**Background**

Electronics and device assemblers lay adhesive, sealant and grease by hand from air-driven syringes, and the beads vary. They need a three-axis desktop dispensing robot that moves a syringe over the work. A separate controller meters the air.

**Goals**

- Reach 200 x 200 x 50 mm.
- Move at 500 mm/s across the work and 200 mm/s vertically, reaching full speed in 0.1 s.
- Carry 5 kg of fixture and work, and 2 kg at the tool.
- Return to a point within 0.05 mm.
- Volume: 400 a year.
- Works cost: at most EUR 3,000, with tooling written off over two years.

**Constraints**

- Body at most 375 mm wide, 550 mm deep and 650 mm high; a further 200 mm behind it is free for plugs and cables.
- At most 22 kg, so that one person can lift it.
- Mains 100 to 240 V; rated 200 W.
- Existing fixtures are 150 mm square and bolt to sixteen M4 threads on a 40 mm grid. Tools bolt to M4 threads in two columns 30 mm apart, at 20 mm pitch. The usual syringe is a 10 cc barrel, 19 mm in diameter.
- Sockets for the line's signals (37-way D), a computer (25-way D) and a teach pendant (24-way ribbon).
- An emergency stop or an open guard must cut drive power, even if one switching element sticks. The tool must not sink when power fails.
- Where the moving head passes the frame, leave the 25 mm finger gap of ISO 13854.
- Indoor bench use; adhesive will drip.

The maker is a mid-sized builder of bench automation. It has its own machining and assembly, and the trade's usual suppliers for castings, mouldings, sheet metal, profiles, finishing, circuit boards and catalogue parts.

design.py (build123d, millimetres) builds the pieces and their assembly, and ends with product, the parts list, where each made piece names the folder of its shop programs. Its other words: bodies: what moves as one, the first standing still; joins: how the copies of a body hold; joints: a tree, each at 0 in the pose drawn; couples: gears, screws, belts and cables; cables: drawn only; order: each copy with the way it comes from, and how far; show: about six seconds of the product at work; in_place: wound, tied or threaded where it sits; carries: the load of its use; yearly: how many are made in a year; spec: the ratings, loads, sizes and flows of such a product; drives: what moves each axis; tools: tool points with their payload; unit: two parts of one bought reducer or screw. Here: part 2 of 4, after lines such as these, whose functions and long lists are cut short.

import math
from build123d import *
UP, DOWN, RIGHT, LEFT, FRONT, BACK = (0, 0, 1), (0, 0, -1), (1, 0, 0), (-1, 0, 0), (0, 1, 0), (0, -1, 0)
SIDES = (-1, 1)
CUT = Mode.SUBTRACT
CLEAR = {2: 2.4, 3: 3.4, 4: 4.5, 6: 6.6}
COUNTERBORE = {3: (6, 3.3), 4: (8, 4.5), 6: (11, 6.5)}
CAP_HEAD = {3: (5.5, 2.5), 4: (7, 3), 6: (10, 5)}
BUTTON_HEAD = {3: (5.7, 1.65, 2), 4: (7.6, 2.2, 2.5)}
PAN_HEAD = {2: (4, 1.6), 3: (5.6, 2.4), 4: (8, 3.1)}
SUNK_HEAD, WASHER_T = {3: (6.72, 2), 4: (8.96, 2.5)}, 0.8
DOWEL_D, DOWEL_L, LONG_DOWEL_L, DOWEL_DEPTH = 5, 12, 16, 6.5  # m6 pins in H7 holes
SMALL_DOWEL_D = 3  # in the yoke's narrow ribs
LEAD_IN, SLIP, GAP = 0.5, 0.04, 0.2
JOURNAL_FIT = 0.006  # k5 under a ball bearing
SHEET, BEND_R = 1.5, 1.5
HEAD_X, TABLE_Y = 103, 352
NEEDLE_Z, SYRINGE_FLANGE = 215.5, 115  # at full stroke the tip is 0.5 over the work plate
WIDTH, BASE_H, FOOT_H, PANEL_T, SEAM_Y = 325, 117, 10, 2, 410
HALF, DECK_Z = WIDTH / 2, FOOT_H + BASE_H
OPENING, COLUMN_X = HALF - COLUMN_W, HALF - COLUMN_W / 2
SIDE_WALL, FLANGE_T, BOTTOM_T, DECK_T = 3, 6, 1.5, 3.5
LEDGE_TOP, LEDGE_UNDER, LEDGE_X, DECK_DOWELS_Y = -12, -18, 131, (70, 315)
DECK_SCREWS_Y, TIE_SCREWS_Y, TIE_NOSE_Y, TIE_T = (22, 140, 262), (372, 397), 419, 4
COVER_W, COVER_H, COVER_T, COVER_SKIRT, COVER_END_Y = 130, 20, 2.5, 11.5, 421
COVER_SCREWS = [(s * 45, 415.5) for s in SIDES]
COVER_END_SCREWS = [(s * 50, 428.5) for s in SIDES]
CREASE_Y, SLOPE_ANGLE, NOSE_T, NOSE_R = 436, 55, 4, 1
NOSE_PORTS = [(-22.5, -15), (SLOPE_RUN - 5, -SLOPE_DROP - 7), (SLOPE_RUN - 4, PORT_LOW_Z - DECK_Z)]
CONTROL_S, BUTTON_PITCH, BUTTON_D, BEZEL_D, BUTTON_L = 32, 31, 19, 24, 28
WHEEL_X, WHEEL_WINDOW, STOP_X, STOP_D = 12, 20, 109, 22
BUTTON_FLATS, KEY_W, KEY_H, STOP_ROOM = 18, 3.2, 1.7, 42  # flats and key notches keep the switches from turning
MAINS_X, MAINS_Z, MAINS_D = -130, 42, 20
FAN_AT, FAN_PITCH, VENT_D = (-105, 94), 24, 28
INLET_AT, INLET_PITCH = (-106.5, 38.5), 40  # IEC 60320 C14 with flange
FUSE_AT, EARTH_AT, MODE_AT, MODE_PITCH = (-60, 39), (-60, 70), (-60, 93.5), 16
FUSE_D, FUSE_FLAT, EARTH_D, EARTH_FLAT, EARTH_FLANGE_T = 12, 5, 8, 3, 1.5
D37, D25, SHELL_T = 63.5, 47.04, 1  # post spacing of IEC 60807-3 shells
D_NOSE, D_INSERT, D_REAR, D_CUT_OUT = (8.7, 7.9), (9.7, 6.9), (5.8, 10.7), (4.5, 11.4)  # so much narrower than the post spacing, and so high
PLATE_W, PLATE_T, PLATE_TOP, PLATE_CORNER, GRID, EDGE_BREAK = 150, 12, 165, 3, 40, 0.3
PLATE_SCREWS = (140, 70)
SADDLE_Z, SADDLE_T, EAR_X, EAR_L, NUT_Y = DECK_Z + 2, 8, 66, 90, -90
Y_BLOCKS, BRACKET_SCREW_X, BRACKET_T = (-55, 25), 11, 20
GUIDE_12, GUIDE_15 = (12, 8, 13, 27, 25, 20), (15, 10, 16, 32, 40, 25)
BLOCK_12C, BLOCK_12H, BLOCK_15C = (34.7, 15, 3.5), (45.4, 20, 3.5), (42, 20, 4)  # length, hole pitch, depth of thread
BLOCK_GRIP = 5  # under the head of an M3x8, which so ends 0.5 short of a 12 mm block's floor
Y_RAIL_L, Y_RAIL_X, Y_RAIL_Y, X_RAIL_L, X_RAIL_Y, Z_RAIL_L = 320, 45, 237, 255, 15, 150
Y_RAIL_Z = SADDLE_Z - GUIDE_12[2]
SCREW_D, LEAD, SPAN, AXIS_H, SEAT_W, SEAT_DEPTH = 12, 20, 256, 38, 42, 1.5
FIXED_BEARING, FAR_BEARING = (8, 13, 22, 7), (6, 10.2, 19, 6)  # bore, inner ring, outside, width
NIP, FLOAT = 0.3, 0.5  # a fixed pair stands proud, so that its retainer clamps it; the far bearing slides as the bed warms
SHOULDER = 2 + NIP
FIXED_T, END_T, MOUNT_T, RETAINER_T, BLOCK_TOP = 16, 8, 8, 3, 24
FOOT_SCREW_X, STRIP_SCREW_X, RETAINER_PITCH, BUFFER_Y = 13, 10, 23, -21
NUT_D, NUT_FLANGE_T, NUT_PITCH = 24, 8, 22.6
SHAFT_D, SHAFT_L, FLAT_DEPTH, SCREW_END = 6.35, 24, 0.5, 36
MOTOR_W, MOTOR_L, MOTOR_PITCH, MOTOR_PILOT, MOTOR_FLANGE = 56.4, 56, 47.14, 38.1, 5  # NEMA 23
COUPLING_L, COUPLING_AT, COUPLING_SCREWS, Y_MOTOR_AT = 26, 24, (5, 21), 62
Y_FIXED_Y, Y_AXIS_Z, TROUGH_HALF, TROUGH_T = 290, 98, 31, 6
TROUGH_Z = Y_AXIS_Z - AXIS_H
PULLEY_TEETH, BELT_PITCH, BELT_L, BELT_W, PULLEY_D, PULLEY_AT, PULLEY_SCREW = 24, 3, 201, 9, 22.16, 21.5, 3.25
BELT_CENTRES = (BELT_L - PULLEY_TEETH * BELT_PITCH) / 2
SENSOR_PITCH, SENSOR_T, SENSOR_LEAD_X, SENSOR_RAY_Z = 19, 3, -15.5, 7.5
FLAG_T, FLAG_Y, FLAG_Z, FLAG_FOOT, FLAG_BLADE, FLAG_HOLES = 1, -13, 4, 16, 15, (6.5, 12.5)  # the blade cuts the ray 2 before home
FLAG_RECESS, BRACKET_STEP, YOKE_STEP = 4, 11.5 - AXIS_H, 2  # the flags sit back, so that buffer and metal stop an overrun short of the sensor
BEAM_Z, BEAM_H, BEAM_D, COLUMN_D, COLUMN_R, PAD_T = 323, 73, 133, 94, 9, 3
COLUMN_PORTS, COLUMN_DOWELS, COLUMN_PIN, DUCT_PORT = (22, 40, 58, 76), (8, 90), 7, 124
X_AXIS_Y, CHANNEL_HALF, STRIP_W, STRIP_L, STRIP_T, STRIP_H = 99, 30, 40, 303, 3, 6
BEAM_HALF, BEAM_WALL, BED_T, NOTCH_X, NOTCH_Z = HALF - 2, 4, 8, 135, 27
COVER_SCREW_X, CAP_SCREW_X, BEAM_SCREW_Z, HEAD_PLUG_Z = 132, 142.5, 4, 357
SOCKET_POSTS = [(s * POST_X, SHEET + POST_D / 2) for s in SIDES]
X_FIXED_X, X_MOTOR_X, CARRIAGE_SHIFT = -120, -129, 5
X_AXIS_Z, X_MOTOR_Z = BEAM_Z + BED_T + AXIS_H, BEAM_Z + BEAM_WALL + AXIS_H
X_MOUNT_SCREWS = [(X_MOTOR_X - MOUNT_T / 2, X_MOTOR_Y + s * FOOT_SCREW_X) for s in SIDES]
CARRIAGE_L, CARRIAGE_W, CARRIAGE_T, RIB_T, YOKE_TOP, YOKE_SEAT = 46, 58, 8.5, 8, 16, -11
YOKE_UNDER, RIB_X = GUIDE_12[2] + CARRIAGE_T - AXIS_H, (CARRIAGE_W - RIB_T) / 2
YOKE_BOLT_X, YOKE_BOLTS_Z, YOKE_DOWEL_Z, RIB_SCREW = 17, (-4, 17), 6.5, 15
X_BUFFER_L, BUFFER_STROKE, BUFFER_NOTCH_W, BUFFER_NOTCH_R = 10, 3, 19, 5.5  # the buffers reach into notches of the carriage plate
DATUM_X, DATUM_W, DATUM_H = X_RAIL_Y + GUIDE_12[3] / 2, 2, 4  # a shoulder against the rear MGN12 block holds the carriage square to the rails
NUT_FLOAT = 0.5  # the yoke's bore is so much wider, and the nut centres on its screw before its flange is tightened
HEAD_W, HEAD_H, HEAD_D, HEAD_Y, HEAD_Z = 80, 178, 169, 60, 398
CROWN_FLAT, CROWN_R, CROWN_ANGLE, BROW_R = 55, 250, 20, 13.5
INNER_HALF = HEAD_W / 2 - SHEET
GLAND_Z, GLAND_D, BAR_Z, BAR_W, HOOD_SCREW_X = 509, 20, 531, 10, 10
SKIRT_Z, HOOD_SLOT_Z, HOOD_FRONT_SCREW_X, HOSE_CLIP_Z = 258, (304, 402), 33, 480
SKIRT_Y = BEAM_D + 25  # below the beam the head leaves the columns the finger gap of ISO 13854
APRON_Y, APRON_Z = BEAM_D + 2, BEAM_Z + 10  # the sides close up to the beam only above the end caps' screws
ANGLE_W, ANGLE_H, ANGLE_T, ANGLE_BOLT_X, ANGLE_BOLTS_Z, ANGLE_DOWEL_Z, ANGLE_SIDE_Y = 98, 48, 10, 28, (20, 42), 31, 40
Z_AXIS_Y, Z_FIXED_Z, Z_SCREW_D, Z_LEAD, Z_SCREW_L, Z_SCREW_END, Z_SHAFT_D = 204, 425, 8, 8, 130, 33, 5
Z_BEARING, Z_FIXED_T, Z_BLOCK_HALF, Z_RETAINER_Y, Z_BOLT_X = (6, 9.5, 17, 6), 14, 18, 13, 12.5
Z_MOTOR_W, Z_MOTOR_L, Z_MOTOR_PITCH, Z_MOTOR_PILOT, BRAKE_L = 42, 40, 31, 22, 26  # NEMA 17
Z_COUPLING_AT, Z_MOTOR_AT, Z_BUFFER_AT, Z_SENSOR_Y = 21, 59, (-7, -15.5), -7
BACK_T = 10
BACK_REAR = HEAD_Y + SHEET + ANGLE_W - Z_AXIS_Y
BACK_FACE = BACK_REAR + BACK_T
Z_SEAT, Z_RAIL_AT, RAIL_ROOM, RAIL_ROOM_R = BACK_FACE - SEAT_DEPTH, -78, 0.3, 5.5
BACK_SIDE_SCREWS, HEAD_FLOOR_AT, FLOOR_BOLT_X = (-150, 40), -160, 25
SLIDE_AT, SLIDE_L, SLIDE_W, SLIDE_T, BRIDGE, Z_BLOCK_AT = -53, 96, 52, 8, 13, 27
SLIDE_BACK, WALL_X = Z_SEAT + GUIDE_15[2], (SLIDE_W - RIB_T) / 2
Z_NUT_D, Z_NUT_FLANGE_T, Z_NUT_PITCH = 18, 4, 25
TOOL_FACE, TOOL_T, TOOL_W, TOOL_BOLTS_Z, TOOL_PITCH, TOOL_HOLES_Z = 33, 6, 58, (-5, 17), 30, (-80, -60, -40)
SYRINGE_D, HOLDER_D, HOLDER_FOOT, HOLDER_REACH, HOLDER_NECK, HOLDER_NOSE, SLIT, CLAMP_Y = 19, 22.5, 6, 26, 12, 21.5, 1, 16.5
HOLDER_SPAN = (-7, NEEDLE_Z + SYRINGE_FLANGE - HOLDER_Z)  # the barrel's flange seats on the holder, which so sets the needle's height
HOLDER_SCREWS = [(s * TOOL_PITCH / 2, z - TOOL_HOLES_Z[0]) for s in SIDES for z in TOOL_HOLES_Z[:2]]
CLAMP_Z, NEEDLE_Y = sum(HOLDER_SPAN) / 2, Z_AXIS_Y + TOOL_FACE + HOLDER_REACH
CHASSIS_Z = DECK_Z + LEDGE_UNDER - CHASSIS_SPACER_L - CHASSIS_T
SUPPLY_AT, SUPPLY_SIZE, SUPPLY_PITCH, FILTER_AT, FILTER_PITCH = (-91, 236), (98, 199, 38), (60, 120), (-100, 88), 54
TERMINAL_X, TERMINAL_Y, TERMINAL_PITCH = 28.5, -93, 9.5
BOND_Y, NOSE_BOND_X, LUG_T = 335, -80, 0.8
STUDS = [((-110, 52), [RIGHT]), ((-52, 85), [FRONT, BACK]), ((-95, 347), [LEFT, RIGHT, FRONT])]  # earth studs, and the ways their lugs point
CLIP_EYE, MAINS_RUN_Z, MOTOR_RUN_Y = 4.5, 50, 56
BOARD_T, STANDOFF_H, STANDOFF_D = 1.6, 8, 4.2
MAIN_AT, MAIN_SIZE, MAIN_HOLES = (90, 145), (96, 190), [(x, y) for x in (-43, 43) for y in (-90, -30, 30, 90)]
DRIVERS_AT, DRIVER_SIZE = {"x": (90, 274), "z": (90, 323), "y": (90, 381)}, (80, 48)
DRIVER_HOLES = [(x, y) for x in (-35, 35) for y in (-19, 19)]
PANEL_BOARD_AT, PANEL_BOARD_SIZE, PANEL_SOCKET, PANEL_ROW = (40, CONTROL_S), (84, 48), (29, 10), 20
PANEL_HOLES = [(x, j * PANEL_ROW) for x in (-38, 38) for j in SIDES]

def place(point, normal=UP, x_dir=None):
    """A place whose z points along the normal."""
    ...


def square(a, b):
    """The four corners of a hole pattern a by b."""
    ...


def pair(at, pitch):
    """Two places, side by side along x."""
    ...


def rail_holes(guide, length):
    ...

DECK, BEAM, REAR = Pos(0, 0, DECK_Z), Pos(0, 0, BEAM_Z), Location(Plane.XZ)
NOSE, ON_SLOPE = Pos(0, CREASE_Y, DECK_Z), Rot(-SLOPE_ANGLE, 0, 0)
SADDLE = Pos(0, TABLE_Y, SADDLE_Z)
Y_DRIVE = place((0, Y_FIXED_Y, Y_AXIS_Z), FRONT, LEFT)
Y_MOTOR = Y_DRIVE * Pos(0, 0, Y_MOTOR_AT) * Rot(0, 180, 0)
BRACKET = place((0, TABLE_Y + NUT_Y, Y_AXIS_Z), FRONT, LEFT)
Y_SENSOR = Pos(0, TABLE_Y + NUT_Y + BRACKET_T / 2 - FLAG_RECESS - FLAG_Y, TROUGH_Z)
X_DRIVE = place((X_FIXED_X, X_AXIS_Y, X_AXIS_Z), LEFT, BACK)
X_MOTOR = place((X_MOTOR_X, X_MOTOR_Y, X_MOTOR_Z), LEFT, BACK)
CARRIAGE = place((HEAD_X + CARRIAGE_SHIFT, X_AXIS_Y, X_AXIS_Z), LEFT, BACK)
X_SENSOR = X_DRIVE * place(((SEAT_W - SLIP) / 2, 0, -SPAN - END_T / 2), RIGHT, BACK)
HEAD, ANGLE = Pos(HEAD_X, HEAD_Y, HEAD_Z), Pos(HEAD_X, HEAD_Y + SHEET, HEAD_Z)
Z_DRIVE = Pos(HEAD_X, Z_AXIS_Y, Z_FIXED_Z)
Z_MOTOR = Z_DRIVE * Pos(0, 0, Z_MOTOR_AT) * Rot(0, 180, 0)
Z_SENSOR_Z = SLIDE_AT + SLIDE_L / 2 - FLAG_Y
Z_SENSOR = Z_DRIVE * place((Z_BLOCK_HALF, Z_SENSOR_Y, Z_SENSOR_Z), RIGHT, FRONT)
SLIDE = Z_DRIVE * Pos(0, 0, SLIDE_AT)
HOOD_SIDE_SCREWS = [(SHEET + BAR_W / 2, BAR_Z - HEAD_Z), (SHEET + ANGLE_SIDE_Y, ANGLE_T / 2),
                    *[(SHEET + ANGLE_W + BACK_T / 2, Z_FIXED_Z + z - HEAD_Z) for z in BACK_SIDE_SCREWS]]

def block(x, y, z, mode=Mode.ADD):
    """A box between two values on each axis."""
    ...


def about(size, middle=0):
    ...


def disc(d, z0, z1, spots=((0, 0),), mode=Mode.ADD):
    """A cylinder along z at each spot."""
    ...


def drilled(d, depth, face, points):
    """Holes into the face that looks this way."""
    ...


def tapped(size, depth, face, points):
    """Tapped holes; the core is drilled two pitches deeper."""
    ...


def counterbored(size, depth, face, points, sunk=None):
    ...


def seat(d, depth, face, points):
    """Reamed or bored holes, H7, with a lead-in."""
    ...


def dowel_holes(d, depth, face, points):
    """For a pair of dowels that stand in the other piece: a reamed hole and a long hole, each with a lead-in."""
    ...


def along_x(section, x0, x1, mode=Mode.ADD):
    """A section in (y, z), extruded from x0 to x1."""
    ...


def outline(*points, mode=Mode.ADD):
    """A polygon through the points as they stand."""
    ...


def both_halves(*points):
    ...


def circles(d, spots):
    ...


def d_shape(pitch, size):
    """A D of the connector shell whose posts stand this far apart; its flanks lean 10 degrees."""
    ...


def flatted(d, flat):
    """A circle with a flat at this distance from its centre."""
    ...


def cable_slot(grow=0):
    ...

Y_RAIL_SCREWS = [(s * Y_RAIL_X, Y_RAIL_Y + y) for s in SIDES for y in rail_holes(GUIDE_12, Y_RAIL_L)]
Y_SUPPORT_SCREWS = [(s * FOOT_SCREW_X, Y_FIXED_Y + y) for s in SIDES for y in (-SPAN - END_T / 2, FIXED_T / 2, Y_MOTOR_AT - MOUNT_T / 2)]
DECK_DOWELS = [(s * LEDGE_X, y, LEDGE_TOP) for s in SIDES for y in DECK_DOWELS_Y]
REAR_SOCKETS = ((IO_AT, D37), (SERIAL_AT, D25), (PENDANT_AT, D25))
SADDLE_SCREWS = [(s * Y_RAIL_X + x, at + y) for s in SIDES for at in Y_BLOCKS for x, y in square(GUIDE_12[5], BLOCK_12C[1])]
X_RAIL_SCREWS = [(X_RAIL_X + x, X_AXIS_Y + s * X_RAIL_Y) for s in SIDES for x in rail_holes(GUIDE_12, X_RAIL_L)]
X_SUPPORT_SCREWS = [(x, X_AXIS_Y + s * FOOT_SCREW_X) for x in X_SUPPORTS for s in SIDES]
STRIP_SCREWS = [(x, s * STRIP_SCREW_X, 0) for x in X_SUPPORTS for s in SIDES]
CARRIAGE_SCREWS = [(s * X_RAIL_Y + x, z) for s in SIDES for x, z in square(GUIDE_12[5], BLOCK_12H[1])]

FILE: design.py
YOKE_BOLTS = [(s * YOKE_BOLT_X, z) for s in SIDES for z in YOKE_BOLTS_Z]
YOKE_DOWELS = [(s * YOKE_BOLT_X, YOKE_UNDER, YOKE_DOWEL_Z) for s in SIDES]


def make_carriage_plate():
    under = YOKE_UNDER - CARRIAGE_T
    with BuildPart() as plate:
        block((-CARRIAGE_W / 2, DATUM_X + DATUM_W), (under, YOKE_UNDER), about(CARRIAGE_L))
        block((DATUM_X, DATUM_X + DATUM_W), (under - DATUM_H, under), about(CARRIAGE_L))
        chamfer(plate.edges().filter_by(Axis.Z).group_by(Axis.Y)[0].sort_by(Axis.X)[0], LEAD_IN)
        with BuildSketch(Plane.XZ.offset(-YOKE_UNDER)), Locations(*[(0, s * CARRIAGE_L / 2) for s in SIDES]):
            RectangleRounded(BUFFER_NOTCH_W, 2 * (X_BUFFER_L - BUFFER_STROKE), BUFFER_NOTCH_R)
        extrude(amount=CARRIAGE_T, mode=CUT)
        counterbored(3, CARRIAGE_T, FRONT, [(x, YOKE_UNDER, z) for x, z in CARRIAGE_SCREWS], CARRIAGE_T - BLOCK_GRIP)
        tapped(4, CARRIAGE_T, FRONT, [(x, YOKE_UNDER, z) for x, z in YOKE_BOLTS])
        seat(DOWEL_D, DOWEL_DEPTH, FRONT, YOKE_DOWELS)
    return plate.part


def make_yoke():
    top = HEAD_Z - X_AXIS_Z
    with BuildPart() as yoke:
        block(about(CARRIAGE_W), (YOKE_UNDER, YOKE_TOP), (YOKE_SEAT, CARRIAGE_L / 2))
        for s in SIDES:
            block(about(RIB_T, s * RIB_X), (YOKE_UNDER, top), about(CARRIAGE_L))
        drilled(NUT_D + NUT_FLOAT, CARRIAGE_L, DOWN, [(0, 0, YOKE_SEAT)])
        tapped(4, 10, DOWN, [(x, y, YOKE_SEAT) for x, y in square(NUT_PITCH, NUT_PITCH)])
        drilled(CLEAR[4], YOKE_TOP - YOKE_UNDER, FRONT, [(x, YOKE_TOP, z) for x, z in YOKE_BOLTS])
        dowel_holes(DOWEL_D, DOWEL_DEPTH, BACK, YOKE_DOWELS)
        seat(SMALL_DOWEL_D, DOWEL_DEPTH, FRONT, [(s * RIB_X, top, 0) for s in SIDES])
        tapped(4, 12, FRONT, [(x, top, z) for x, z in square(2 * RIB_X, 2 * RIB_SCREW)])
        block(about(RIB_T, RIB_X), (YOKE_UNDER, YOKE_STEP), (-CARRIAGE_L / 2, FLAG_RECESS - CARRIAGE_L / 2), CUT)
        tapped(3, 6, DOWN, [(RIB_X, -y, FLAG_RECESS - CARRIAGE_L / 2) for y in FLAG_HOLES])
    return yoke.part


# Head

ANGLE_SCREWS = [(CARRIAGE_SHIFT + x, X_AXIS_Y - HEAD_Y - SHEET + y, ANGLE_T) for x, y in square(2 * RIB_SCREW, 2 * RIB_X)]
ANGLE_DOWELS = [(CARRIAGE_SHIFT, X_AXIS_Y - HEAD_Y - SHEET + s * RIB_X, 0) for s in SIDES]
ANGLE_BOLTS = [(s * ANGLE_BOLT_X, ANGLE_W - ANGLE_T, z) for s in SIDES for z in ANGLE_BOLTS_Z]
BACK_DOWELS = [(s * ANGLE_BOLT_X, ANGLE_W, ANGLE_DOWEL_Z) for s in SIDES]


def angle_section(stock=0):
    with BuildSketch() as section:
        outline((0, -stock), (ANGLE_W + stock, -stock), (ANGLE_W + stock, ANGLE_H), (ANGLE_W - ANGLE_T, ANGLE_H), (ANGLE_W - ANGLE_T, ANGLE_T), (0, ANGLE_T))
        fillet(section.vertices().sort_by_distance((ANGLE_W - ANGLE_T, ANGLE_T))[0], 3)
    return section.sketch


def make_head_angle():
    with BuildPart() as angle:
        along_x(angle_section(), -INNER_HALF, INNER_HALF)
        drilled(CLEAR[4], ANGLE_T, UP, ANGLE_SCREWS)
        drilled(CLEAR[4], ANGLE_T, BACK, ANGLE_BOLTS)
        dowel_holes(SMALL_DOWEL_D, DOWEL_DEPTH, DOWN, ANGLE_DOWELS)
        dowel_holes(DOWEL_D, DOWEL_DEPTH, FRONT, BACK_DOWELS)
        tapped(3, 6, BACK, [(s * HOOD_SCREW_X, 0, ANGLE_T / 2) for s in SIDES])
        for s in SIDES:
            tapped(3, 6, (s, 0, 0), [(s * INNER_HALF, ANGLE_SIDE_Y, ANGLE_T / 2)])
    return angle.part


BACK_BOLTS = {"block": pair((0, Z_FIXED_T / 2), 2 * Z_BOLT_X), "shelf": pair((0, Z_MOTOR_AT - MOUNT_T / 2), 2 * Z_BOLT_X),
              "floor": pair((0, HEAD_FLOOR_AT), 2 * FLOOR_BOLT_X)}


def make_backplate():
    height, foot = (SKIRT_Z - Z_FIXED_Z, Z_MOTOR_AT + 3), HEAD_Z - Z_FIXED_Z
    with BuildPart() as plate:
        block(about(2 * INNER_HALF), (BACK_REAR, BACK_FACE), height)
        block(about(GUIDE_15[0] + SLIP), (Z_SEAT, BACK_FACE), height, CUT)  # one groove lines up rail, bearings and motor
        with BuildSketch(Plane.XZ.offset(-BACK_FACE)), Locations(((GUIDE_15[0] + SLIP) / 2 + RAIL_ROOM, Z_RAIL_AT)):  # the rail lies against the left flank only
            RectangleRounded(GUIDE_15[0], Z_RAIL_L + 2 * RAIL_ROOM_R, RAIL_ROOM_R, align=(Align.MAX, Align.CENTER))
        extrude(amount=SEAT_DEPTH, mode=CUT)
        with BuildSketch(Plane.XZ.offset(-BACK_FACE)), Locations(*pair((0, -80), 46)):
            RectangleRounded(22, 124, 6)
        extrude(amount=7, mode=CUT)
        tapped(3, BACK_T, FRONT, [(0, Z_SEAT, Z_RAIL_AT + z) for z in rail_holes(GUIDE_15, Z_RAIL_L)])
        counterbored(4, BACK_T, BACK, [(x, BACK_REAR, z) for bolts in BACK_BOLTS.values() for x, z in bolts])
        tapped(4, BACK_T, BACK, [(x, BACK_REAR, foot + z) for x, _, z in ANGLE_BOLTS])
        seat(DOWEL_D, DOWEL_DEPTH, BACK, [(x, BACK_REAR, foot + z) for x, _, z in BACK_DOWELS])
        for s in SIDES:
            tapped(3, 6, (s, 0, 0), [(s * INNER_HALF, BACK_REAR + BACK_T / 2, z) for z in BACK_SIDE_SCREWS])
    return plate.part


def tongue(thickness):
    """The foot of a piece that stands in the backplate's groove."""
    block(about(GUIDE_15[0]), (Z_SEAT + GAP, BACK_FACE), (0, thickness))
    tapped(4, 12, BACK, [(s * Z_BOLT_X, BACK_FACE, thickness / 2) for s in SIDES])


def make_z_bearing_block():
    with BuildPart() as support:
        block(about(2 * Z_BLOCK_HALF), (BACK_FACE, Z_BLOCK_HALF), (0, Z_FIXED_T))
        tongue(Z_FIXED_T)
        seat(Z_BEARING[2], Z_FIXED_T - SHOULDER, UP, [(0, 0, Z_FIXED_T)])
        disc(14, 0, SHOULDER, mode=CUT)
        tapped(3, 6.5, UP, [(0, s * Z_RETAINER_Y, Z_FIXED_T) for s in SIDES])
        tapped(4, 8, DOWN, [(*Z_BUFFER_AT, 0)])
        tapped(3, 6, RIGHT, [(Z_BLOCK_HALF, Z_SENSOR_Y + s * SENSOR_PITCH / 2, Z_SENSOR_Z) for s in SIDES])
    return support.part


def make_z_retainer():
    with BuildPart() as retainer:
        with BuildSketch():
            RectangleRounded(24, 2 * Z_BLOCK_HALF, 6)
            circles(14, [(0, 0)])
            circles(CLEAR[3], [(0, s * Z_RETAINER_Y) for s in SIDES])
        extrude(amount=RETAINER_T)
    return retainer.part


def make_motor_shelf():
    with BuildPart() as shelf:
        block(about(Z_MOTOR_W), (BACK_FACE, Z_MOTOR_W / 2), (0, MOUNT_T))
        tongue(MOUNT_T)
        seat(Z_MOTOR_PILOT, MOUNT_T, UP, [(0, 0, MOUNT_T)])
        disc(CLEAR[3], 0, MOUNT_T, square(Z_MOTOR_PITCH, Z_MOTOR_PITCH), CUT)
    return shelf.part


def make_head_floor():
    front = HEAD_Y + HEAD_D - SHEET - Z_AXIS_Y
    with BuildPart() as floor:
        block(about(2 * (INNER_HALF - GAP)), (BACK_FACE, front), about(MOUNT_T))
        with BuildSketch(Plane.XY.offset(MOUNT_T / 2)), Locations((0, 5)):
            RectangleRounded(56, 30, 6)
        extrude(amount=-5.5, mode=CUT)
        tapped(4, 12, BACK, [(s * FLOOR_BOLT_X, BACK_FACE, 0) for s in SIDES])
        tapped(3, 6, FRONT, [(s * HOOD_FRONT_SCREW_X, front, 0) for s in SIDES])
        tapped(4, MOUNT_T, UP, [(*Z_BUFFER_AT, MOUNT_T / 2)])
    return floor.part


def make_hood_bar():  # takes the hood's upper screw
    with BuildPart() as bar:
        Box(2 * INNER_HALF, BAR_W, BAR_W)
        tapped(3, BAR_W, BACK, [(0, -BAR_W / 2, 0)])
        for s in SIDES:
            tapped(3, 6, (s, 0, 0), [(s * INNER_HALF, 0, 0)])
    return bar.part


CROWN_SIN, CROWN_COS = math.sin(math.radians(CROWN_ANGLE)), math.cos(math.radians(CROWN_ANGLE))
CROWN_STRAIGHT = (HEAD_D - CROWN_FLAT - CROWN_R * CROWN_SIN - BROW_R * (1 - CROWN_SIN)) / CROWN_COS
BROW_Z = HEAD_H - CROWN_R * (1 - CROWN_COS) - CROWN_STRAIGHT * CROWN_SIN - BROW_R * CROWN_COS


def hood_outline(inset):
    """The head seen from the side, in (y, z)."""
    bend, low, step, skirt, apron = BEND_R + SHEET, SKIRT_Z - HEAD_Z, APRON_Z - HEAD_Z, SKIRT_Y - HEAD_Y, APRON_Y - HEAD_Y
    with BuildSketch() as shape:
        with BuildLine():
            back = Line((inset, low), (inset, HEAD_H - bend))
            corner = JernArc(back @ 1, back % 1, bend - inset, -90)
            flat = Line(corner @ 1, (CROWN_FLAT, HEAD_H - inset))
            crown = JernArc(flat @ 1, flat % 1, CROWN_R - inset, -CROWN_ANGLE)
            straight = Line(crown @ 1, crown @ 1 + (crown % 1) * CROWN_STRAIGHT)
            brow = JernArc(straight @ 1, straight % 1, BROW_R - inset, CROWN_ANGLE - 90)
            Polyline(brow @ 1, (HEAD_D - inset, low), back @ 0)
        make_face()
        outline((0, low), (skirt, low), (skirt, step), (apron, step), (apron, 0), (0, 0), mode=CUT)
    return shape.sketch


HOOD_REAR_SCREWS = [*pair((0, ANGLE_T / 2), 2 * HOOD_SCREW_X), (0, BAR_Z - HEAD_Z)]
HOOD_FRONT_SCREWS = pair((0, Z_FIXED_Z + HEAD_FLOOR_AT - HEAD_Z), 2 * HOOD_FRONT_SCREW_X)


def make_hood():
    with BuildPart() as hood:
        along_x(hood_outline(0), *about(HEAD_W))
        along_x(hood_outline(SHEET), *about(HEAD_W), CUT)
        drilled(GLAND_D + 0.5, SHEET, BACK, [(0, 0, GLAND_Z - HEAD_Z)])
        drilled(CLEAR[3], SHEET, BACK, [(x, 0, z) for x, z in HOOD_REAR_SCREWS])
        drilled(CLEAR[3], SHEET, FRONT, [(x, HEAD_D, z) for x, z in HOOD_FRONT_SCREWS])
        with BuildSketch(Plane.XZ.offset(-HEAD_D)), Locations(*pair((0, sum(HOOD_SLOT_Z) / 2 - HEAD_Z), 2 * WALL_X)):
            RectangleRounded(RIB_T + 2, HOOD_SLOT_Z[1] - HOOD_SLOT_Z[0], 2)
        extrude(amount=SHEET, mode=CUT)
    return hood.part


def make_hood_side():
    with BuildPart() as side:
        extrude(hood_outline(SHEET + GAP), SHEET, dir=UP)
        disc(CLEAR[3], 0, SHEET, HOOD_SIDE_SCREWS, CUT)
    return side.part


# Z slide and tool

SLIDE_SCREWS = [(x, s * Z_BLOCK_AT + z) for s in SIDES for x, z in square(GUIDE_15[5], BLOCK_15C[1])]
TOOL_BOLTS = [(s * WALL_X, z) for s in SIDES for z in TOOL_BOLTS_Z]


def make_z_slide():
    with BuildPart() as slide:
        block(about(SLIDE_W), (SLIDE_BACK, BRIDGE), (-BRIDGE, SLIDE_L / 2))
        with BuildSketch(Plane.XZ.offset(-BRIDGE)), Locations((0, BRIDGE + SLIDE_L / 2)):
            RectangleRounded(SLIDE_W - 2 * RIB_T, SLIDE_L, 5.5)
        extrude(amount=BRIDGE - SLIDE_BACK, mode=CUT)
        block(about(SLIDE_W), (SLIDE_BACK, SLIDE_BACK + SLIDE_T), about(SLIDE_L))
        seat(Z_NUT_D, 2 * BRIDGE, DOWN, [(0, 0, -BRIDGE)])
        tapped(3, 7, DOWN, [(s * Z_NUT_PITCH / 2, 0, -BRIDGE) for s in SIDES])
        counterbored(3, SLIDE_T, FRONT, [(x, SLIDE_BACK + SLIDE_T, z) for x, z in SLIDE_SCREWS])
        tapped(4, 11, FRONT, [(x, BRIDGE, z) for x, z in TOOL_BOLTS])
        tapped(3, 6, UP, [(WALL_X, Z_SENSOR_Y + y, SLIDE_L / 2) for y in FLAG_HOLES])
    return slide.part


def make_tool_plate():
    top = TOOL_BOLTS_Z[1] + 8
    with BuildPart() as plate:
        block(about(TOOL_W), (TOOL_FACE - TOOL_T, TOOL_FACE), (TOOL_HOLES_Z[0] - 10, top))
        chamfer(plate.edges().filter_by(Axis.Y), 2)
        for s in SIDES:
            block(about(RIB_T, s * WALL_X), (BRIDGE, TOOL_FACE), (-BRIDGE, top))
        counterbored(4, TOOL_FACE - BRIDGE, FRONT, [(x, TOOL_FACE, z) for x, z in TOOL_BOLTS])
        tapped(4, TOOL_T, FRONT, [(s * TOOL_PITCH / 2, TOOL_FACE, z) for s in SIDES for z in TOOL_HOLES_Z])
    return plate.part


def holder_body():
    foot, neck = HOLDER_FOOT - HOLDER_REACH, HOLDER_NECK / 2
    with BuildPart() as body:
        with BuildSketch(Plane.XY.offset(HOLDER_SPAN[0])) as plan:
            both_halves((21, -HOLDER_REACH), (21, foot), (neck, foot), (neck, HOLDER_NOSE))
            Circle(HOLDER_D / 2)
            fillet(plan.vertices().filter_by(lambda v: abs(v.X) < neck + 1 and foot + 1 < v.Y < HOLDER_NOSE - 1), 5.5)
            fillet(plan.vertices().filter_by(lambda v: abs(v.X) < neck + 1 and v.Y < foot + 1), 5.5)
        extrude(amount=HOLDER_SPAN[1] - HOLDER_SPAN[0])
        seat(SYRINGE_D, HOLDER_SPAN[1] - HOLDER_SPAN[0], UP, [(0, 0, HOLDER_SPAN[1])])  # 10 cc syringe barrel
        drilled(CLEAR[4], HOLDER_FOOT, BACK, [(x, -HOLDER_REACH, z) for x, z in HOLDER_SCREWS])
    return body.part


def make_syringe_holder():
    """A split clamp: the thumb screw draws the slit shut, and the bore grips the barrel all round."""
    with BuildPart() as holder:
        add(holder_body())
        drilled(CLEAR[4], HOLDER_NECK / 2, RIGHT, [(HOLDER_NECK / 2, CLAMP_Y, CLAMP_Z)])
        drilled(4, HOLDER_NECK / 2, LEFT, [(-HOLDER_NECK / 2, CLAMP_Y, CLAMP_Z)])
        block(about(SLIT), (0, HOLDER_NOSE), HOLDER_SPAN, CUT)
    return holder.part


# Circuit boards

def bare_board(size, holes):
    with BuildPart() as board:
        with BuildSketch():
            Rectangle(*size)
            circles(3.2, holes)
        extrude(amount=BOARD_T)
    return board.part


def make_main_board():
    return bare_board(MAIN_SIZE, MAIN_HOLES)


def make_driver_board():
    return bare_board(DRIVER_SIZE, DRIVER_HOLES)


def make_panel_board():
    return bare_board(PANEL_BOARD_SIZE, PANEL_HOLES)


# Bought parts: fasteners

def hexagon(flats, z0, z1, mode=Mode.ADD):
    with BuildSketch(Plane.XY.offset(z0)) as shape:
        RegularPolygon(flats / 2, 6, major_radius=False)
    extrude(shape.sketch, z1 - z0, mode=mode)


def make_cap_screw(size, length):
    head, key = CAP_HEAD[size]
    with BuildPart() as screw:
        disc(size, -length, 0)
        disc(head, 0, size)
        hexagon(key, 0.45 * size, size, CUT)
    return screw.part


def make_button_screw(size, length):
    head, high, key = BUTTON_HEAD[size]
    with BuildPart() as screw:
        with BuildSketch(Plane.XZ):
            with BuildLine():
                side = Polyline((0.62 * key, high), (0, high), (0, -length), (size / 2, -length), (size / 2, 0), (head / 2, 0), (head / 2, 0.15 * high))
                RadiusArc(side @ 0, side @ 1, 0.55 * head)
            make_face()
        revolve(axis=Axis.Z)
        hexagon(key, 0.4 * high, high, CUT)
    return screw.part


def make_pan_screw(size, length):
    head, high = PAN_HEAD[size]
    with BuildPart() as screw:
        disc(head, 0, high)
        fillet(screw.edges().sort_by(Axis.Z)[-1], high / 2)
        disc(size, -length, 0)
        block(about(size), about(size / 5), (0.4 * high, high), CUT)
        block(about(size / 5), about(size), (0.4 * high, high), CUT)
    return screw.part


def make_sunk_screw(size, length):
    head, key = SUNK_HEAD[size]
    with BuildPart() as screw:
        Cone(size / 2, head / 2, (head - size) / 2, align=(Align.CENTER, Align.CENTER, Align.MAX))
        disc(size, -length, 0)
        hexagon(key, -0.4 * size, 0, CUT)
    return screw.part


def make_washer_screw():
    """A cap screw M4x14 with a captive washer."""
    with BuildPart() as screw:
        add(Pos(0, 0, WASHER_T) * make_cap_screw(4, 14))
        disc(8, 0, WASHER_T)
    return screw.part


def make_set_screw():
    with BuildPart() as screw:
        disc(3, -6, 0)
        chamfer(screw.edges().sort_by(Axis.Z)[0], 0.35)
        hexagon(1.5, -2.3, 0, CUT)
    return screw.part


def make_nut(size, flats, high):
    with BuildPart() as nut:
        hexagon(flats, 0, high)
        disc(size, 0, high, mode=CUT)
    return nut.part


def make_ring(bore, outside, high):
    with BuildPart() as ring:
        disc(outside, 0, high)
        disc(bore, 0, high, mode=CUT)
    return ring.part


def make_pin(d, length):
    with BuildPart() as pin:
        disc(d, 0, length)
        chamfer(pin.edges().filter_by(GeomType.CIRCLE), d / 10)
    return pin.part


def make_earth_stud():
    with BuildPart() as stud:
        disc(4, 0, 12)
    return stud.part


def make_earth_terminal():
    with BuildPart() as terminal:
        extrude(flatted(EARTH_D, EARTH_FLAT), -9)
        disc(12, 0, EARTH_FLANGE_T)
        disc(4, EARTH_FLANGE_T - 8.5, EARTH_FLANGE_T, mode=CUT)
    return terminal.part


def make_ring_terminal(size):
    with BuildPart() as terminal:
        disc(1.5 * size + 2, 0, LUG_T)
        block(about(4), (0, size + 10), (0, LUG_T))
        block(about(4), (size + 4, size + 10), (0, 4))
        disc(size + 0.3, 0, LUG_T, mode=CUT)
    return terminal.part


def make_jack_post():
    with BuildPart() as post:
        hexagon(5, 0, 5)
        disc(3, -7, 0)
        disc(2.6, 0.5, 5, mode=CUT)
    return post.part


def make_spacer(size, flats, length, stud):
    with BuildPart() as spacer:
        hexagon(flats, 0, length)
        disc(size, -stud, 0)
        disc(size, length - 7, length, mode=CUT)
    return spacer.part


def make_cable_clip():
    """The cable runs along y."""
    with BuildPart() as clip:
        block(about(14), about(14), (0, 1.5))
        block(about(9), about(6), about(9, CLIP_EYE))
        block(about(6), about(6), about(6, CLIP_EYE), CUT)
        block((3, 4.5), about(6), (1.5, 2.5), CUT)
    return clip.part


def make_thumb_screw():
    with BuildPart() as screw:
        disc(4, -12, 0)
        disc(8, 0, 6)
        disc(16, 6, 9.5)
        disc(1.2, 6, 9.5, [(p.position.X, p.position.Y) for p in PolarLocations(8.2, 24)], CUT)
    return screw.part


def make_buffer(d, length):
    with BuildPart() as buffer:
        disc(d, 0, length)
        chamfer(buffer.edges().sort_by(Axis.Z)[-1], 0.8)
        disc(4, -6, 0)
    return buffer.part


def make_foot():
    with BuildPart() as foot:
        Cone(9.5, 11, FOOT_H, align=(Align.CENTER, Align.CENTER, Align.MIN))
        disc(9, 0, FOOT_H / 2, mode=CUT)
        disc(CLEAR[4], 0, FOOT_H, mode=CUT)
    return foot.part


# Bought parts: guides and drives

def make_rail(guide, length):
    wide, high = guide[:2]
    holes = [(x, 0) for x in rail_holes(guide, length)]
    with BuildPart() as rail:
        block(about(length), about(wide), (0, high))
        drilled(2, length, RIGHT, [(length / 2, s * wide / 2, high - 2.5) for s in SIDES])
        disc(3.5, 0, high, holes, CUT)
        disc(6, high - 4.5, high, holes, CUT)
    return rail.part


def make_guide_block(guide, size):
    rail_w, rail_h, top, wide, _, across = guide
    with BuildPart() as runner:
        block(about(size[0] - 11), about(wide), (top / 4, top))
        block(about(size[0]), about(wide - 1), (top / 4, top - 0.5))  # end caps with wipers
        block(about(size[0]), about(rail_w + 0.1), (0, rail_h + 0.05), CUT)
        for s in SIDES:
            with Locations(place((0, s * rail_w / 2, rail_h - 2.5), RIGHT)):
                Cylinder(0.95, size[0])
        disc(3, top - size[2], top, square(size[1], across), CUT)
    return runner.part


def shaft_flat(d, z0, z1):
    block(about(d), (d / 2 - FLAT_DEPTH, d), (z0, z1), CUT)


def make_ball_screw():  # the ball grooves of screws and nuts are left out
    with BuildPart() as screw:
        disc(SCREW_D, 2 - SPAN, SHOULDER)
        disc(9, -SPAN, 2 - SPAN)
        disc(FAR_BEARING[0] + JOURNAL_FIT, -SPAN - END_T + 1, -SPAN)
        disc(FIXED_BEARING[0], SHOULDER, PULLEY_AT)
        disc(SHAFT_D, PULLEY_AT, SCREW_END)
        chamfer([screw.edges().sort_by(Axis.Z)[k] for k in (0, -1)], 0.4)
        shaft_flat(SHAFT_D, PULLEY_AT + 0.5, SCREW_END)
    return screw.part


def make_z_ball_screw():
    with BuildPart() as screw:
        disc(Z_SCREW_D, -Z_SCREW_L, SHOULDER)
        disc(Z_BEARING[0], SHOULDER, Z_COUPLING_AT - 1)
        disc(Z_SHAFT_D, Z_COUPLING_AT - 1, Z_SCREW_END)
        chamfer([screw.edges().sort_by(Axis.Z)[k] for k in (0, -1)], 0.4)
        shaft_flat(Z_SHAFT_D, Z_COUPLING_AT, Z_SCREW_END)
    return screw.part


def make_ball_nut(screw_d, d, length, flange, size, holes):
    across, flats, thick = flange
    with BuildPart() as nut:
        disc(across, -thick, 0)
        block(about(across), about(flats), (-thick, 0), Mode.INTERSECT)
        disc(d - SLIP, 0, length)
        chamfer(nut.edges().sort_by(Axis.Z)[-1], LEAD_IN)
        disc(screw_d + 0.1, -thick, length, mode=CUT)
        disc(CLEAR[size], -thick, 0, holes, CUT)
    return nut.part


def make_locknut(size, flats):
    with BuildPart() as nut:
        disc(size + 3, 0, 1)
        hexagon(flats, 1, 5)
        disc(size, 0, 5, mode=CUT)
    return nut.part


def rotor_room(shaft, length, core):
    disc(shaft + 0.1, 3 - length, 2, mode=CUT)
    disc(core + 1, -0.75 * length - 1, -0.25 * length + 1, mode=CUT)


def make_motor():
    with BuildPart() as motor:
        block(about(MOTOR_W), about(MOTOR_W), (-MOTOR_L, 0))
        fillet(motor.edges().filter_by(Axis.Z), 4)
        with BuildSketch(Plane.XY.offset(-MOTOR_FLANGE)), Locations(*square(MOTOR_W, MOTOR_W)):
            RectangleRounded(19, 19, 4)
        extrude(amount=-MOTOR_L, mode=CUT)
        disc(MOTOR_PILOT - SLIP, 0, 1.6)
        disc(4, -MOTOR_FLANGE, 0, square(MOTOR_PITCH, MOTOR_PITCH), CUT)
        rotor_room(SHAFT_D, MOTOR_L, 30)
        block(about(16), (-10, 0), (-MOTOR_L - 9, -MOTOR_L))  # keyed socket
    return motor.part


def make_z_motor():
    with BuildPart() as motor:
        block(about(Z_MOTOR_W), about(Z_MOTOR_W), (-Z_MOTOR_L, 0))
        chamfer(motor.edges().filter_by(Axis.Z), 4)
        disc(36, -Z_MOTOR_L - BRAKE_L, -Z_MOTOR_L)  # power-off brake
        disc(Z_MOTOR_PILOT - SLIP, 0, 2)
        disc(3, -5, 0, square(Z_MOTOR_PITCH, Z_MOTOR_PITCH), CUT)
        rotor_room(Z_SHAFT_D, Z_MOTOR_L, 22)
        block(about(16), (-27, -17), about(8, 5 - Z_MOTOR_L))  # keyed sockets of motor and brake
        block(about(8), (-27, -17), about(6, -Z_MOTOR_L - 8))
    return motor.part


def make_rotor(d, length, core):
    with BuildPart() as rotor:
        disc(d, 3.1 - length, SHAFT_L)
        disc(core, -0.75 * length, -0.25 * length)
        chamfer(rotor.edges().sort_by(Axis.Z)[-1], 0.4)
        shaft_flat(d, SHAFT_L - 15, SHAFT_L)
    return rotor.part


def make_coupling(bore):
    with BuildPart() as coupling:
        disc(20, 0, COUPLING_L)
        disc(bore, 0, COUPLING_L, mode=CUT)
        for s, z in ((1, 10), (-1, 12), (1, 14), (-1, 16)):  # flexure slits
            block(about(20), (-s * 5, s * 10), about(0.6, z), CUT)
        drilled(3, 10, FRONT, [(0, 10, z) for z in COUPLING_SCREWS])
    return coupling.part


def make_pulley(flanged):
    with BuildPart() as pulley:
        with BuildSketch(Plane.XY.offset(7.3)):
            Circle(PULLEY_D / 2)
            with PolarLocations(PULLEY_D / 2 - 0.3, PULLEY_TEETH):
                Circle(0.9, mode=CUT)
        extrude(amount=BELT_W + 1)
        disc(18, 0, 7.3)
        if flanged:
            disc(27, 6.5, 7.3)
            disc(27, 17.3, 18.1)
        disc(SHAFT_D, 0, 18.1, mode=CUT)
        drilled(3, 9, FRONT, [(0, 9, PULLEY_SCREW)])
    return pulley.part


def make_belt():  # 67 teeth, drawn as a plain band
    with BuildPart() as belt:
        with BuildSketch(), Locations((BELT_CENTRES / 2, 0)):
            SlotCenterToCenter(BELT_CENTRES, PULLEY_D + 2.6)
            SlotCenterToCenter(BELT_CENTRES, PULLEY_D, mode=CUT)
        extrude(amount=BELT_W)
    return belt.part


# Bought parts: electrics and the tool

def make_home_sensor():
    with BuildPart() as sensor:
        block(about(26), about(7), (0, SENSOR_T))
        for s in SIDES:
            block((s * 2.5, s * 6.5), about(7), (0, 10))
        block(about(5, SENSOR_LEAD_X), about(7), (0, 8))  # keyed socket
        disc(CLEAR[3], 0, SENSOR_T, pair((0, 0), SENSOR_PITCH), CUT)
    return sensor.part

def make_button():
    with BuildPart() as button:
        disc(BEZEL_D, 0, 1.2)
        chamfer(button.edges().sort_by(Axis.Z)[-1], 0.8)
        disc(BUTTON_D, -12, 0)
        for s in SIDES:
            block((s * (BUTTON_FLATS / 2 - GAP), s * BUTTON_D), about(BUTTON_D), (-12, 0), CUT)
        disc(16, -BUTTON_L, -12)
        disc(BUTTON_D, 0.5, 1.2, mode=CUT)
    return button.part


def make_lens():
    with BuildPart() as lens:
        disc(BUTTON_D, 0.5, 2.7)
        fillet(lens.edges().sort_by(Axis.Z)[-1], 1.4)
    return lens.part


def make_thumbwheel():
    with BuildPart() as wheel:
        block(about(WHEEL_WINDOW - 1), about(WHEEL_WINDOW - 1), (-BUTTON_L, 0.5 - NOSE_T))
        fillet(wheel.edges().filter_by(Axis.Z), 1.5)
        for s in SIDES:
            block(about(4, s * 3.2), about(5), (-NOSE_T - 0.5, 0), CUT)  # digit window
            for y in (-6, 6):
                block(about(2.6, s * 3.2), about(3, y), (-NOSE_T, 0))  # plus and minus keys
    return wheel.part


def switch_key(d):
    block(about(KEY_W - 2 * GAP), (0, d / 2 + 1.1), (1 - NOSE_T, 0))


def make_stop_switch():
    with BuildPart() as switch:
        disc(33, 0, 4)
        chamfer(switch.edges().sort_by(Axis.Z)[-1], 2)
        disc(STOP_D, -14, 0)
        switch_key(STOP_D)
        block(about(16), about(14), (-38, -14))
    return switch.part


def make_stop_mushroom():
    with BuildPart() as mushroom:
        disc(30, 12, 21)
        fillet(mushroom.edges().sort_by(Axis.Z)[-1], 4)
        disc(24, 4, 12)
    return mushroom.part


def make_mains_switch():  # body and rocker are drawn as one
    with BuildPart() as switch:
        disc(24, 0, 2)
        disc(MAINS_D, -16, 0)
        switch_key(MAINS_D)
        with BuildSketch() as rocker:
            outline((-7, 2), (7, 2), (7, 5.5), (0, 3), (-7, 2.5))
        along_x(rocker.sketch, -5, 5)
        for x, y in square(8, 8):
            block(about(2, x), about(4, y), (-22, -16))
    return switch.part


def make_inlet():
    with BuildPart() as inlet:
        with BuildSketch() as flange:
            both_halves((14, -11.5), (25, -3.5), (25, 3.5), (14, 11.5))
            fillet(flange.vertices(), 3)
        extrude(amount=3)
        with BuildSketch():
            RectangleRounded(27, 19.5, 2)
        extrude(amount=-16)
        with BuildSketch(Plane.XY.offset(3)):
            both_halves((12.2, -8.2), (12.2, 3.5), (7.5, 8.2))
        extrude(amount=-17, mode=CUT)
        for x, y in ((-7, -2), (0, 2), (7, -2)):
            block(about(2, x), about(4, y), (-22, 0))
        disc(CLEAR[3], 0, 3, pair((0, 0), INLET_PITCH), CUT)
    return inlet.part


def make_fuse_holder():  # body, screw cap and fuse are drawn as one
    with BuildPart() as holder:
        disc(16, 0, 3)
        disc(14, 3, 11)
        fillet(holder.edges().sort_by(Axis.Z)[-1], 1.5)
        block(about(1.2), about(9), (9.5, 11), CUT)
        extrude(flatted(FUSE_D, FUSE_FLAT), -12)
        disc(10, -36, -12)
    return holder.part


def make_mode_switch():  # body and slider are drawn as one
    with BuildPart() as switch:
        block(about(21), about(7), (-2, 0))
        block(about(12), about(7), (-9, 0))
        block((-3.2, -0.2), about(3), (0, 4))
        disc(2, -2, 0, pair((0, 0), MODE_PITCH), CUT)
    return switch.part


def make_fan():  # frame and impeller are drawn as one
    with BuildPart() as fan:
        with BuildSketch():
            RectangleRounded(30, 30, 2)
            circles(VENT_D, [(0, 0)])
            circles(3.2, square(FAN_PITCH, FAN_PITCH))
        extrude(amount=-10)
        disc(15, -10, -1)
        block(about(29), about(2), (-10, -9))
        with Locations((0, 0, -5)), PolarLocations(10, 7):
            Box(6.4, 6, 0.8, rotation=(40, 0, 0))
    return fan.part


def make_socket_shell(pitch):
    with BuildPart() as shell:
        with BuildSketch():
            RectangleRounded(pitch + 6, 12.5, 1)
            circles(3.2, pair((0, 0), pitch))
        extrude(amount=SHELL_T)
        extrude(d_shape(pitch, D_NOSE), 6.5)
        extrude(d_shape(pitch, D_REAR), -4.3)
        extrude(d_shape(pitch, D_INSERT), 6.5, both=True, mode=CUT)
    return shell.part


def make_socket_insert(pitch, ways):
    with BuildPart() as insert:
        extrude(Plane.XY.offset(-9) * d_shape(pitch, D_INSERT), 15.7)
        rows = ((ways // 2 + 1, 1.42), (ways // 2, -1.42))
        with Locations(*[((k - (count - 1) / 2) * 2.77, y, 6.7) for count, y in rows for k in range(count)]):
            Box(1, 1, 6, mode=CUT)
    return insert.part


def make_pendant_insert():
    with BuildPart() as insert:
        extrude(Plane.XY.offset(-9) * d_shape(D25, D_INSERT), 21)
        block(about(30), about(2.5), (5, 12), CUT)
    return insert.part


def make_bail():
    """The wire latch at each end of the pendant socket."""
    with BuildPart() as bail:
        with BuildLine(Plane.YZ):
            FilletPolyline((-4.5, 0), (-4.5, 8), (-3.5, 16), (3.5, 16), (4.5, 8), (4.5, 0), radius=1.5)
        with BuildSketch(), Locations((0, -4.5)):
            Circle(0.45)
        sweep()
    return bail.part


def make_head_plug():
    with BuildPart() as plug:
        with BuildSketch(Plane.XZ) as plan:
            both_halves((20.5, SHELL_T), (20.5, 6), (27, 6), (27, 8), (21, 8), (21, 33), (7.5, 46))
        extrude(amount=8, both=True)
        extrude(d_shape(D25, (D_NOSE[0] - GAP, D_NOSE[1] + GAP)), 7, mode=CUT)
        disc(3, 6, 8, pair((0, 0), D25), CUT)
        drilled(5, 1.5, FRONT, [(s * 11.5, 8, 30) for s in SIDES])  # screw wells of the two hood halves
    return plug.part


def make_plug_screw():
    with BuildPart() as screw:
        disc(2.6, -5.5, 0)
        disc(4.5, 0, 23)
        block(about(0.8), about(5), (22, 23), CUT)
    return screw.part


def make_plug_boot():
    with BuildPart() as boot:
        Cone(7.5, 6, 16, align=(Align.CENTER, Align.CENTER, Align.MIN))
        disc(9.2, 2, 16, mode=CUT)
    return boot.part


def make_gland():
    with BuildPart() as gland:
        disc(20, 6, 26)
        fillet(gland.edges().sort_by(Axis.Z)[-1], 4)
        disc(28, 0, 2)
        hexagon(24, 2, 7)
        hexagon(21, 11, 19)
        disc(GLAND_D, -9, 0)
        disc(9.2, -9, 26, mode=CUT)
    return gland.part


def make_power_supply():
    wide, long, high = SUPPLY_SIZE
    with BuildPart() as supply:
        block(about(wide), about(long), (0, high))
        block(about(wide), (-long / 2, 17.5 - long / 2), (3, high), CUT)
        with Locations((0, 8, high)), GridLocations(9, 44, 9, 4):
            Box(3, 36, 2, mode=CUT)
        disc(3, 0, 6, square(*SUPPLY_PITCH), CUT)
    return supply.part


def make_supply_terminals():
    deep = about(13, TERMINAL_Y)
    with BuildPart() as strip:
        block(about(2 * TERMINAL_X + TERMINAL_PITCH + 1.2), deep, (3, 16))
        for k in range(8):
            block(about(1.2, TERMINAL_X - (k - 0.5) * TERMINAL_PITCH), deep, (16, 22))
    return strip.part


def make_filter_terminals():
    with BuildPart() as terminals:
        block(about(28), about(38), (25, 28))
        disc(6, 28, 35, square(16, 30))
    return terminals.part


def make_grommet():
    with BuildPart() as grommet:
        for grow, z, length, mode in ((0.8, 0, 1, Mode.ADD), (0.05, 0, -13, Mode.ADD), (0.6, -12, -1, Mode.ADD), (-1, 1, -14, CUT)):  # collar, sleeve, barb, bore
            extrude(Plane.XY.offset(z) * cable_slot(grow), length, mode=mode)
    return grommet.part


def make_mains_filter():
    with BuildPart() as mains_filter:
        block(about(40), about(40), (0, 25))
        fillet(mains_filter.edges().filter_by(Axis.Z), 3)
        block(about(FILTER_PITCH + 10), about(14), (0, 1))
        disc(CLEAR[3], 0, 1, pair((0, 0), FILTER_PITCH), CUT)
    return mains_filter.part


def make_syringe():
    """The needle's tip is the origin."""
    with BuildPart() as syringe:
        with BuildSketch(Plane.XZ):
            outline((1, 22), (2, 22), (2, 30), (5, 30), (5, 35), (SYRINGE_D / 2 - 0.05, 41), (SYRINGE_D / 2 - 0.05, 117), (8, 117), (8, 42), (1, 36))
        revolve(axis=Axis.Z)
        with BuildSketch(Plane.XY.offset(SYRINGE_FLANGE)):
            SlotOverall(36, 21)
            Circle(8, mode=CUT)
        extrude(amount=2)
    return syringe.part


def make_needle():
    with BuildPart() as needle:
        with BuildSketch(Plane.XZ):
            outline((0.4, 0), (0.65, 0), (0.65, 13), (1.8, 13), (3.6, 30), (2, 30), (2, 22), (0.4, 20))
        revolve(axis=Axis.Z)
    return needle.part


def make_air_adapter():  # its hose belongs to the separate dispense controller
    with BuildPart() as adapter:
        block(about(41), about(12), (112.5, 120))
        block(about(36.4), about(12), (115, 117), CUT)  # its claws turn under the barrel's flange
        block(about(24), about(12), (112.5, 115), CUT)
        disc(16, 108, 117)
        disc(23, 117, 123)
        disc(6, 123, 135)
        disc(2.5, 108, 135, mode=CUT)
    return adapter.part


# Fasteners: each set has its piece and its places. Those of rails, drives and moving links, the buffers' studs and the
# bearing locknuts take medium thread locker. The kinds that clamp less than their diameter are bought with a nylon
# locking patch (DIN 267-28) instead. The retainers' screws are drawn up evenly to 0.15 N m.

def on(datum, face, points):
    return [datum * place(p, face) for p in points]


def on_rear(spots, z=0, face=UP):
    return on(REAR, face, [(x, y, z) for x, y in spots])


def set_screws(datum, shaft, spots):
    return on(datum, FRONT, [(0, shaft / 2 - FLAT_DEPTH + 6, z) for z in spots])


def lug(point, face, way):
    """An earth lug on this face, with its barrel pointing that way."""
    return place(point, face, Vector(way).cross(Vector(face)))


WORLD = Location()
STUD_LUGS = [lug((*at, CHASSIS_Z - k * LUG_T), DOWN, way) for at, ways in STUDS for k, way in enumerate(ways)]
PANEL_LUG = lug((EARTH_AT[0], PANEL_T, EARTH_AT[1]), FRONT, LEFT)
FRAME_LUGS = [lug((s * LEDGE_X, BOND_Y, DECK_Z + LEDGE_UNDER), DOWN, (s, 0, 0)) for s in SIDES]
NOSE_LUG = lug((NOSE_BOND_X, TIE_NOSE_Y, DECK_Z + LEDGE_UNDER), DOWN, BACK)
SUNK_3, SUNK_4 = COUNTERBORE[3][1], COUNTERBORE[4][1]
DRIVES = {"y": Y_DRIVE, "x": X_DRIVE}
MOTORS = {"y": Y_MOTOR, "x": X_MOTOR}
BALL_NUTS = {"y": BRACKET * Pos(0, 0, -BRACKET_T / 2), "x": CARRIAGE * Pos(0, 0, YOKE_SEAT)}
SENSORS = {"y": Y_SENSOR, "x": X_SENSOR, "z": Z_SENSOR}
PULLEYS = [X_DRIVE * Pos(0, 0, PULLEY_AT), X_MOTOR * Pos(0, 0, PULLEY_AT + X_MOTOR_X - X_FIXED_X)]
REAR_POSTS = [spot for at, pitch in REAR_SOCKETS[:2] for spot in pair(at, pitch)]
BEAM_POSTS = pair((0, HEAD_PLUG_Z), D25)
STRIP = Pos(0, X_AXIS_Y, BEAM_Z + BEAM_H)

FASTENERS = {
    "y rails": ("Cap screw M3x10", on(WORLD, UP, [(x, y, Y_RAIL_Z + 3.5) for x, y in Y_RAIL_SCREWS])),
    "x rails": ("Cap screw M3x10", on(BEAM, UP, [(x, y, BED_T + 3.5) for x, y in X_RAIL_SCREWS])),
    "z rail": ("Cap screw M3x12", on(Z_DRIVE, FRONT, [(0, Z_SEAT + 5.5, Z_RAIL_AT + z) for z in rail_holes(GUIDE_15, Z_RAIL_L)])),
    **{f"{a} nut": ("Cap screw M4x16", on(at, DOWN, [(x, y, -NUT_FLANGE_T) for x, y in square(NUT_PITCH, NUT_PITCH)])) for a, at in BALL_NUTS.items()},
    **{f"{a} retainer": ("Cap screw M3x8", on(at, UP, [(x, y, FIXED_T + NIP + RETAINER_T) for x, y in square(RETAINER_PITCH, RETAINER_PITCH)])) for a, at in DRIVES.items()},
    **{f"{a} motor": ("Washer screw", on(at, UP, [(x, y, MOUNT_T) for x, y in square(MOTOR_PITCH, MOTOR_PITCH)])) for a, at in MOTORS.items()},
    **{f"{a} sensor": ("Cap screw M3x8", on(at, UP, [(s * SENSOR_PITCH / 2, 0, SENSOR_T) for s in SIDES])) for a, at in SENSORS.items()},
    **{f"{a} flag": ("Button screw M3x6", on(at, FRONT, [(x, FLAG_Y + FLAG_T, FLAG_Z) for x in FLAG_HOLES])) for a, at in SENSORS.items()},
    "y coupling": ("Set screw", set_screws(Y_DRIVE * Pos(0, 0, COUPLING_AT), SHAFT_D, COUPLING_SCREWS)),
    "z coupling": ("Set screw", set_screws(Z_DRIVE * Pos(0, 0, Z_COUPLING_AT), Z_SHAFT_D, COUPLING_SCREWS)),
    "screw pulley": ("Set screw", set_screws(PULLEYS[0], SHAFT_D, [PULLEY_SCREW])),
    "motor pulley": ("Set screw", set_screws(PULLEYS[1], SHAFT_D, [PULLEY_SCREW])),
    "y supports": ("Cap screw M4x16", on(WORLD, DOWN, [(x, y, TROUGH_Z - TROUGH_T) for x, y in Y_SUPPORT_SCREWS])),
    "saddle": ("Cap screw M3x8", on(SADDLE, UP, [(x, y, BLOCK_GRIP) for x, y in SADDLE_SCREWS])),
    "nut bracket": ("Cap screw M4x12", on(SADDLE, UP, [(s * BRACKET_SCREW_X, NUT_Y, SADDLE_T - SUNK_4) for s in SIDES])),
    "work plate": ("Cap screw M4x16", on(WORLD, UP, [(x, TABLE_Y + y, PLATE_TOP - SUNK_4) for x, y in square(*PLATE_SCREWS)])),
    "side frames": ("Cap screw M4x12", on(DECK, DOWN, [(s * LEDGE_X, y, LEDGE_UNDER) for s in SIDES for y in DECK_SCREWS_Y])),
    "ties": ("Cap screw M4x16", on(DECK, DOWN, [(s * LEDGE_X, y, LEDGE_UNDER - TIE_T) for s in SIDES for y in TIE_SCREWS_Y])),
    "nose": ("Cap screw M4x12", on(DECK, DOWN, [(s * LEDGE_X, TIE_NOSE_Y, LEDGE_UNDER - TIE_T) for s in SIDES])),
    "cover end": ("Cap screw M3x10", on(DECK, DOWN, [(x, y, -NOSE_T) for x, y in COVER_END_SCREWS])),
    "y cover": ("Button screw M3x8", on(DECK, UP, [(x, y, COVER_H) for x, y in COVER_SCREWS])),
    **{f"cheek {s}": ("Button screw M3x8", on(NOSE, (s, 0, 0), [(s * HALF, y, z) for y, z in NOSE_PORTS])) for s in SIDES},
    "column feet": ("Cap screw M6x20", on(DECK, DOWN, [(s * COLUMN_X, y, -FLANGE_T) for s in SIDES for y in COLUMN_PORTS])),
    "duct feet": ("Cap screw M4x16", on(DECK, DOWN, [(s * COLUMN_X, DUCT_PORT, -FLANGE_T) for s in SIDES])),
    "column tops": ("Cap screw M6x16", on(BEAM, UP, [(s * COLUMN_X, y, BEAM_WALL) for s in SIDES for y in COLUMN_PORTS])),
    "duct tops": ("Cap screw M4x16", on(BEAM, UP, [(s * COLUMN_X, DUCT_PORT, BED_T + SEAT_DEPTH) for s in SIDES])),
    "x supports": ("Cap screw M4x12", on(BEAM, DOWN, [(x, y, SUNK_4) for x, y in X_SUPPORT_SCREWS])),
    "x mount": ("Countersunk screw M4x12", on(BEAM, DOWN, [(x, y, 0) for x, y in X_MOUNT_SCREWS])),
    "socket posts": ("Cap screw M3x12", on(BEAM, DOWN, [(x, y, SUNK_3) for x, y in SOCKET_POSTS])),
    "carriage": ("Cap screw M3x8", on(CARRIAGE, FRONT, [(x, YOKE_UNDER - CARRIAGE_T + BLOCK_GRIP, z) for x, z in CARRIAGE_SCREWS])),
    "yoke": ("Cap screw M4x40", on(CARRIAGE, FRONT, [(x, YOKE_TOP, z) for x, z in YOKE_BOLTS])),
    "yoke dowels": ("Dowel", on(CARRIAGE * Pos(0, -DOWEL_L / 2, 0), FRONT, YOKE_DOWELS)),
    "angle dowels": ("Small dowel", on(ANGLE * Pos(0, 0, -DOWEL_L / 2), UP, ANGLE_DOWELS)),
    "backplate dowels": ("Dowel", on(ANGLE * Pos(0, DOWEL_L / 2, 0), BACK, BACK_DOWELS)),
    "deck dowels": ("Dowel", on(DECK * Pos(0, 0, DOWEL_L / 2), DOWN, DECK_DOWELS)),
    "top dowels": ("Dowel", on(BEAM, DOWN, [(s * COLUMN_X, y, DOWEL_L - COLUMN_PIN) for s in SIDES for y in COLUMN_DOWELS])),
    **{f"foot dowels {s}": ("Long dowel", on(DECK, UP, [(s * COLUMN_X, y, PAD_T + COLUMN_PIN - LONG_DOWEL_L) for y in COLUMN_DOWELS])) for s in SIDES},
    "strip": ("Countersunk screw M3x8", on(STRIP, UP, STRIP_SCREWS)),
    "beam cover": ("Black screw M3x6", on(BEAM, BACK, [(s * COVER_SCREW_X, 0, BEAM_SCREW_Z) for s in SIDES])),
    "caps behind": ("Black screw M3x6", on(BEAM, BACK, [(s * CAP_SCREW_X, 0, BEAM_SCREW_Z) for s in SIDES])),
    "caps in front": ("Black screw M3x6", on(BEAM, FRONT, [(s * CAP_SCREW_X, BEAM_D, BEAM_SCREW_Z) for s in SIDES])),
    "angle": ("Cap screw M4x20", on(ANGLE, UP, ANGLE_SCREWS)),
    "backplate": ("Cap screw M4x20", on(ANGLE, BACK, ANGLE_BOLTS)),
    **{f"z {name}": ("Cap screw M4x16", on(Z_DRIVE, BACK, [(x, BACK_REAR + SUNK_4, z) for x, z in bolts])) for name, bolts in BACK_BOLTS.items()},
    "z retainer": ("Cap screw M3x8", on(Z_DRIVE, UP, [(0, s * Z_RETAINER_Y, Z_FIXED_T + NIP + RETAINER_T) for s in SIDES])),
    "z motor": ("Cap screw M3x12", on(Z_MOTOR, UP, [(x, y, MOUNT_T) for x, y in square(Z_MOTOR_PITCH, Z_MOTOR_PITCH)])),
    "z nut": ("Cap screw M3x10", on(SLIDE, DOWN, [(s * Z_NUT_PITCH / 2, 0, -BRIDGE - Z_NUT_FLANGE_T) for s in SIDES])),
    "slide": ("Cap screw M3x8", on(SLIDE, FRONT, [(x, SLIDE_BACK + SLIDE_T - SUNK_3, z) for x, z in SLIDE_SCREWS])),
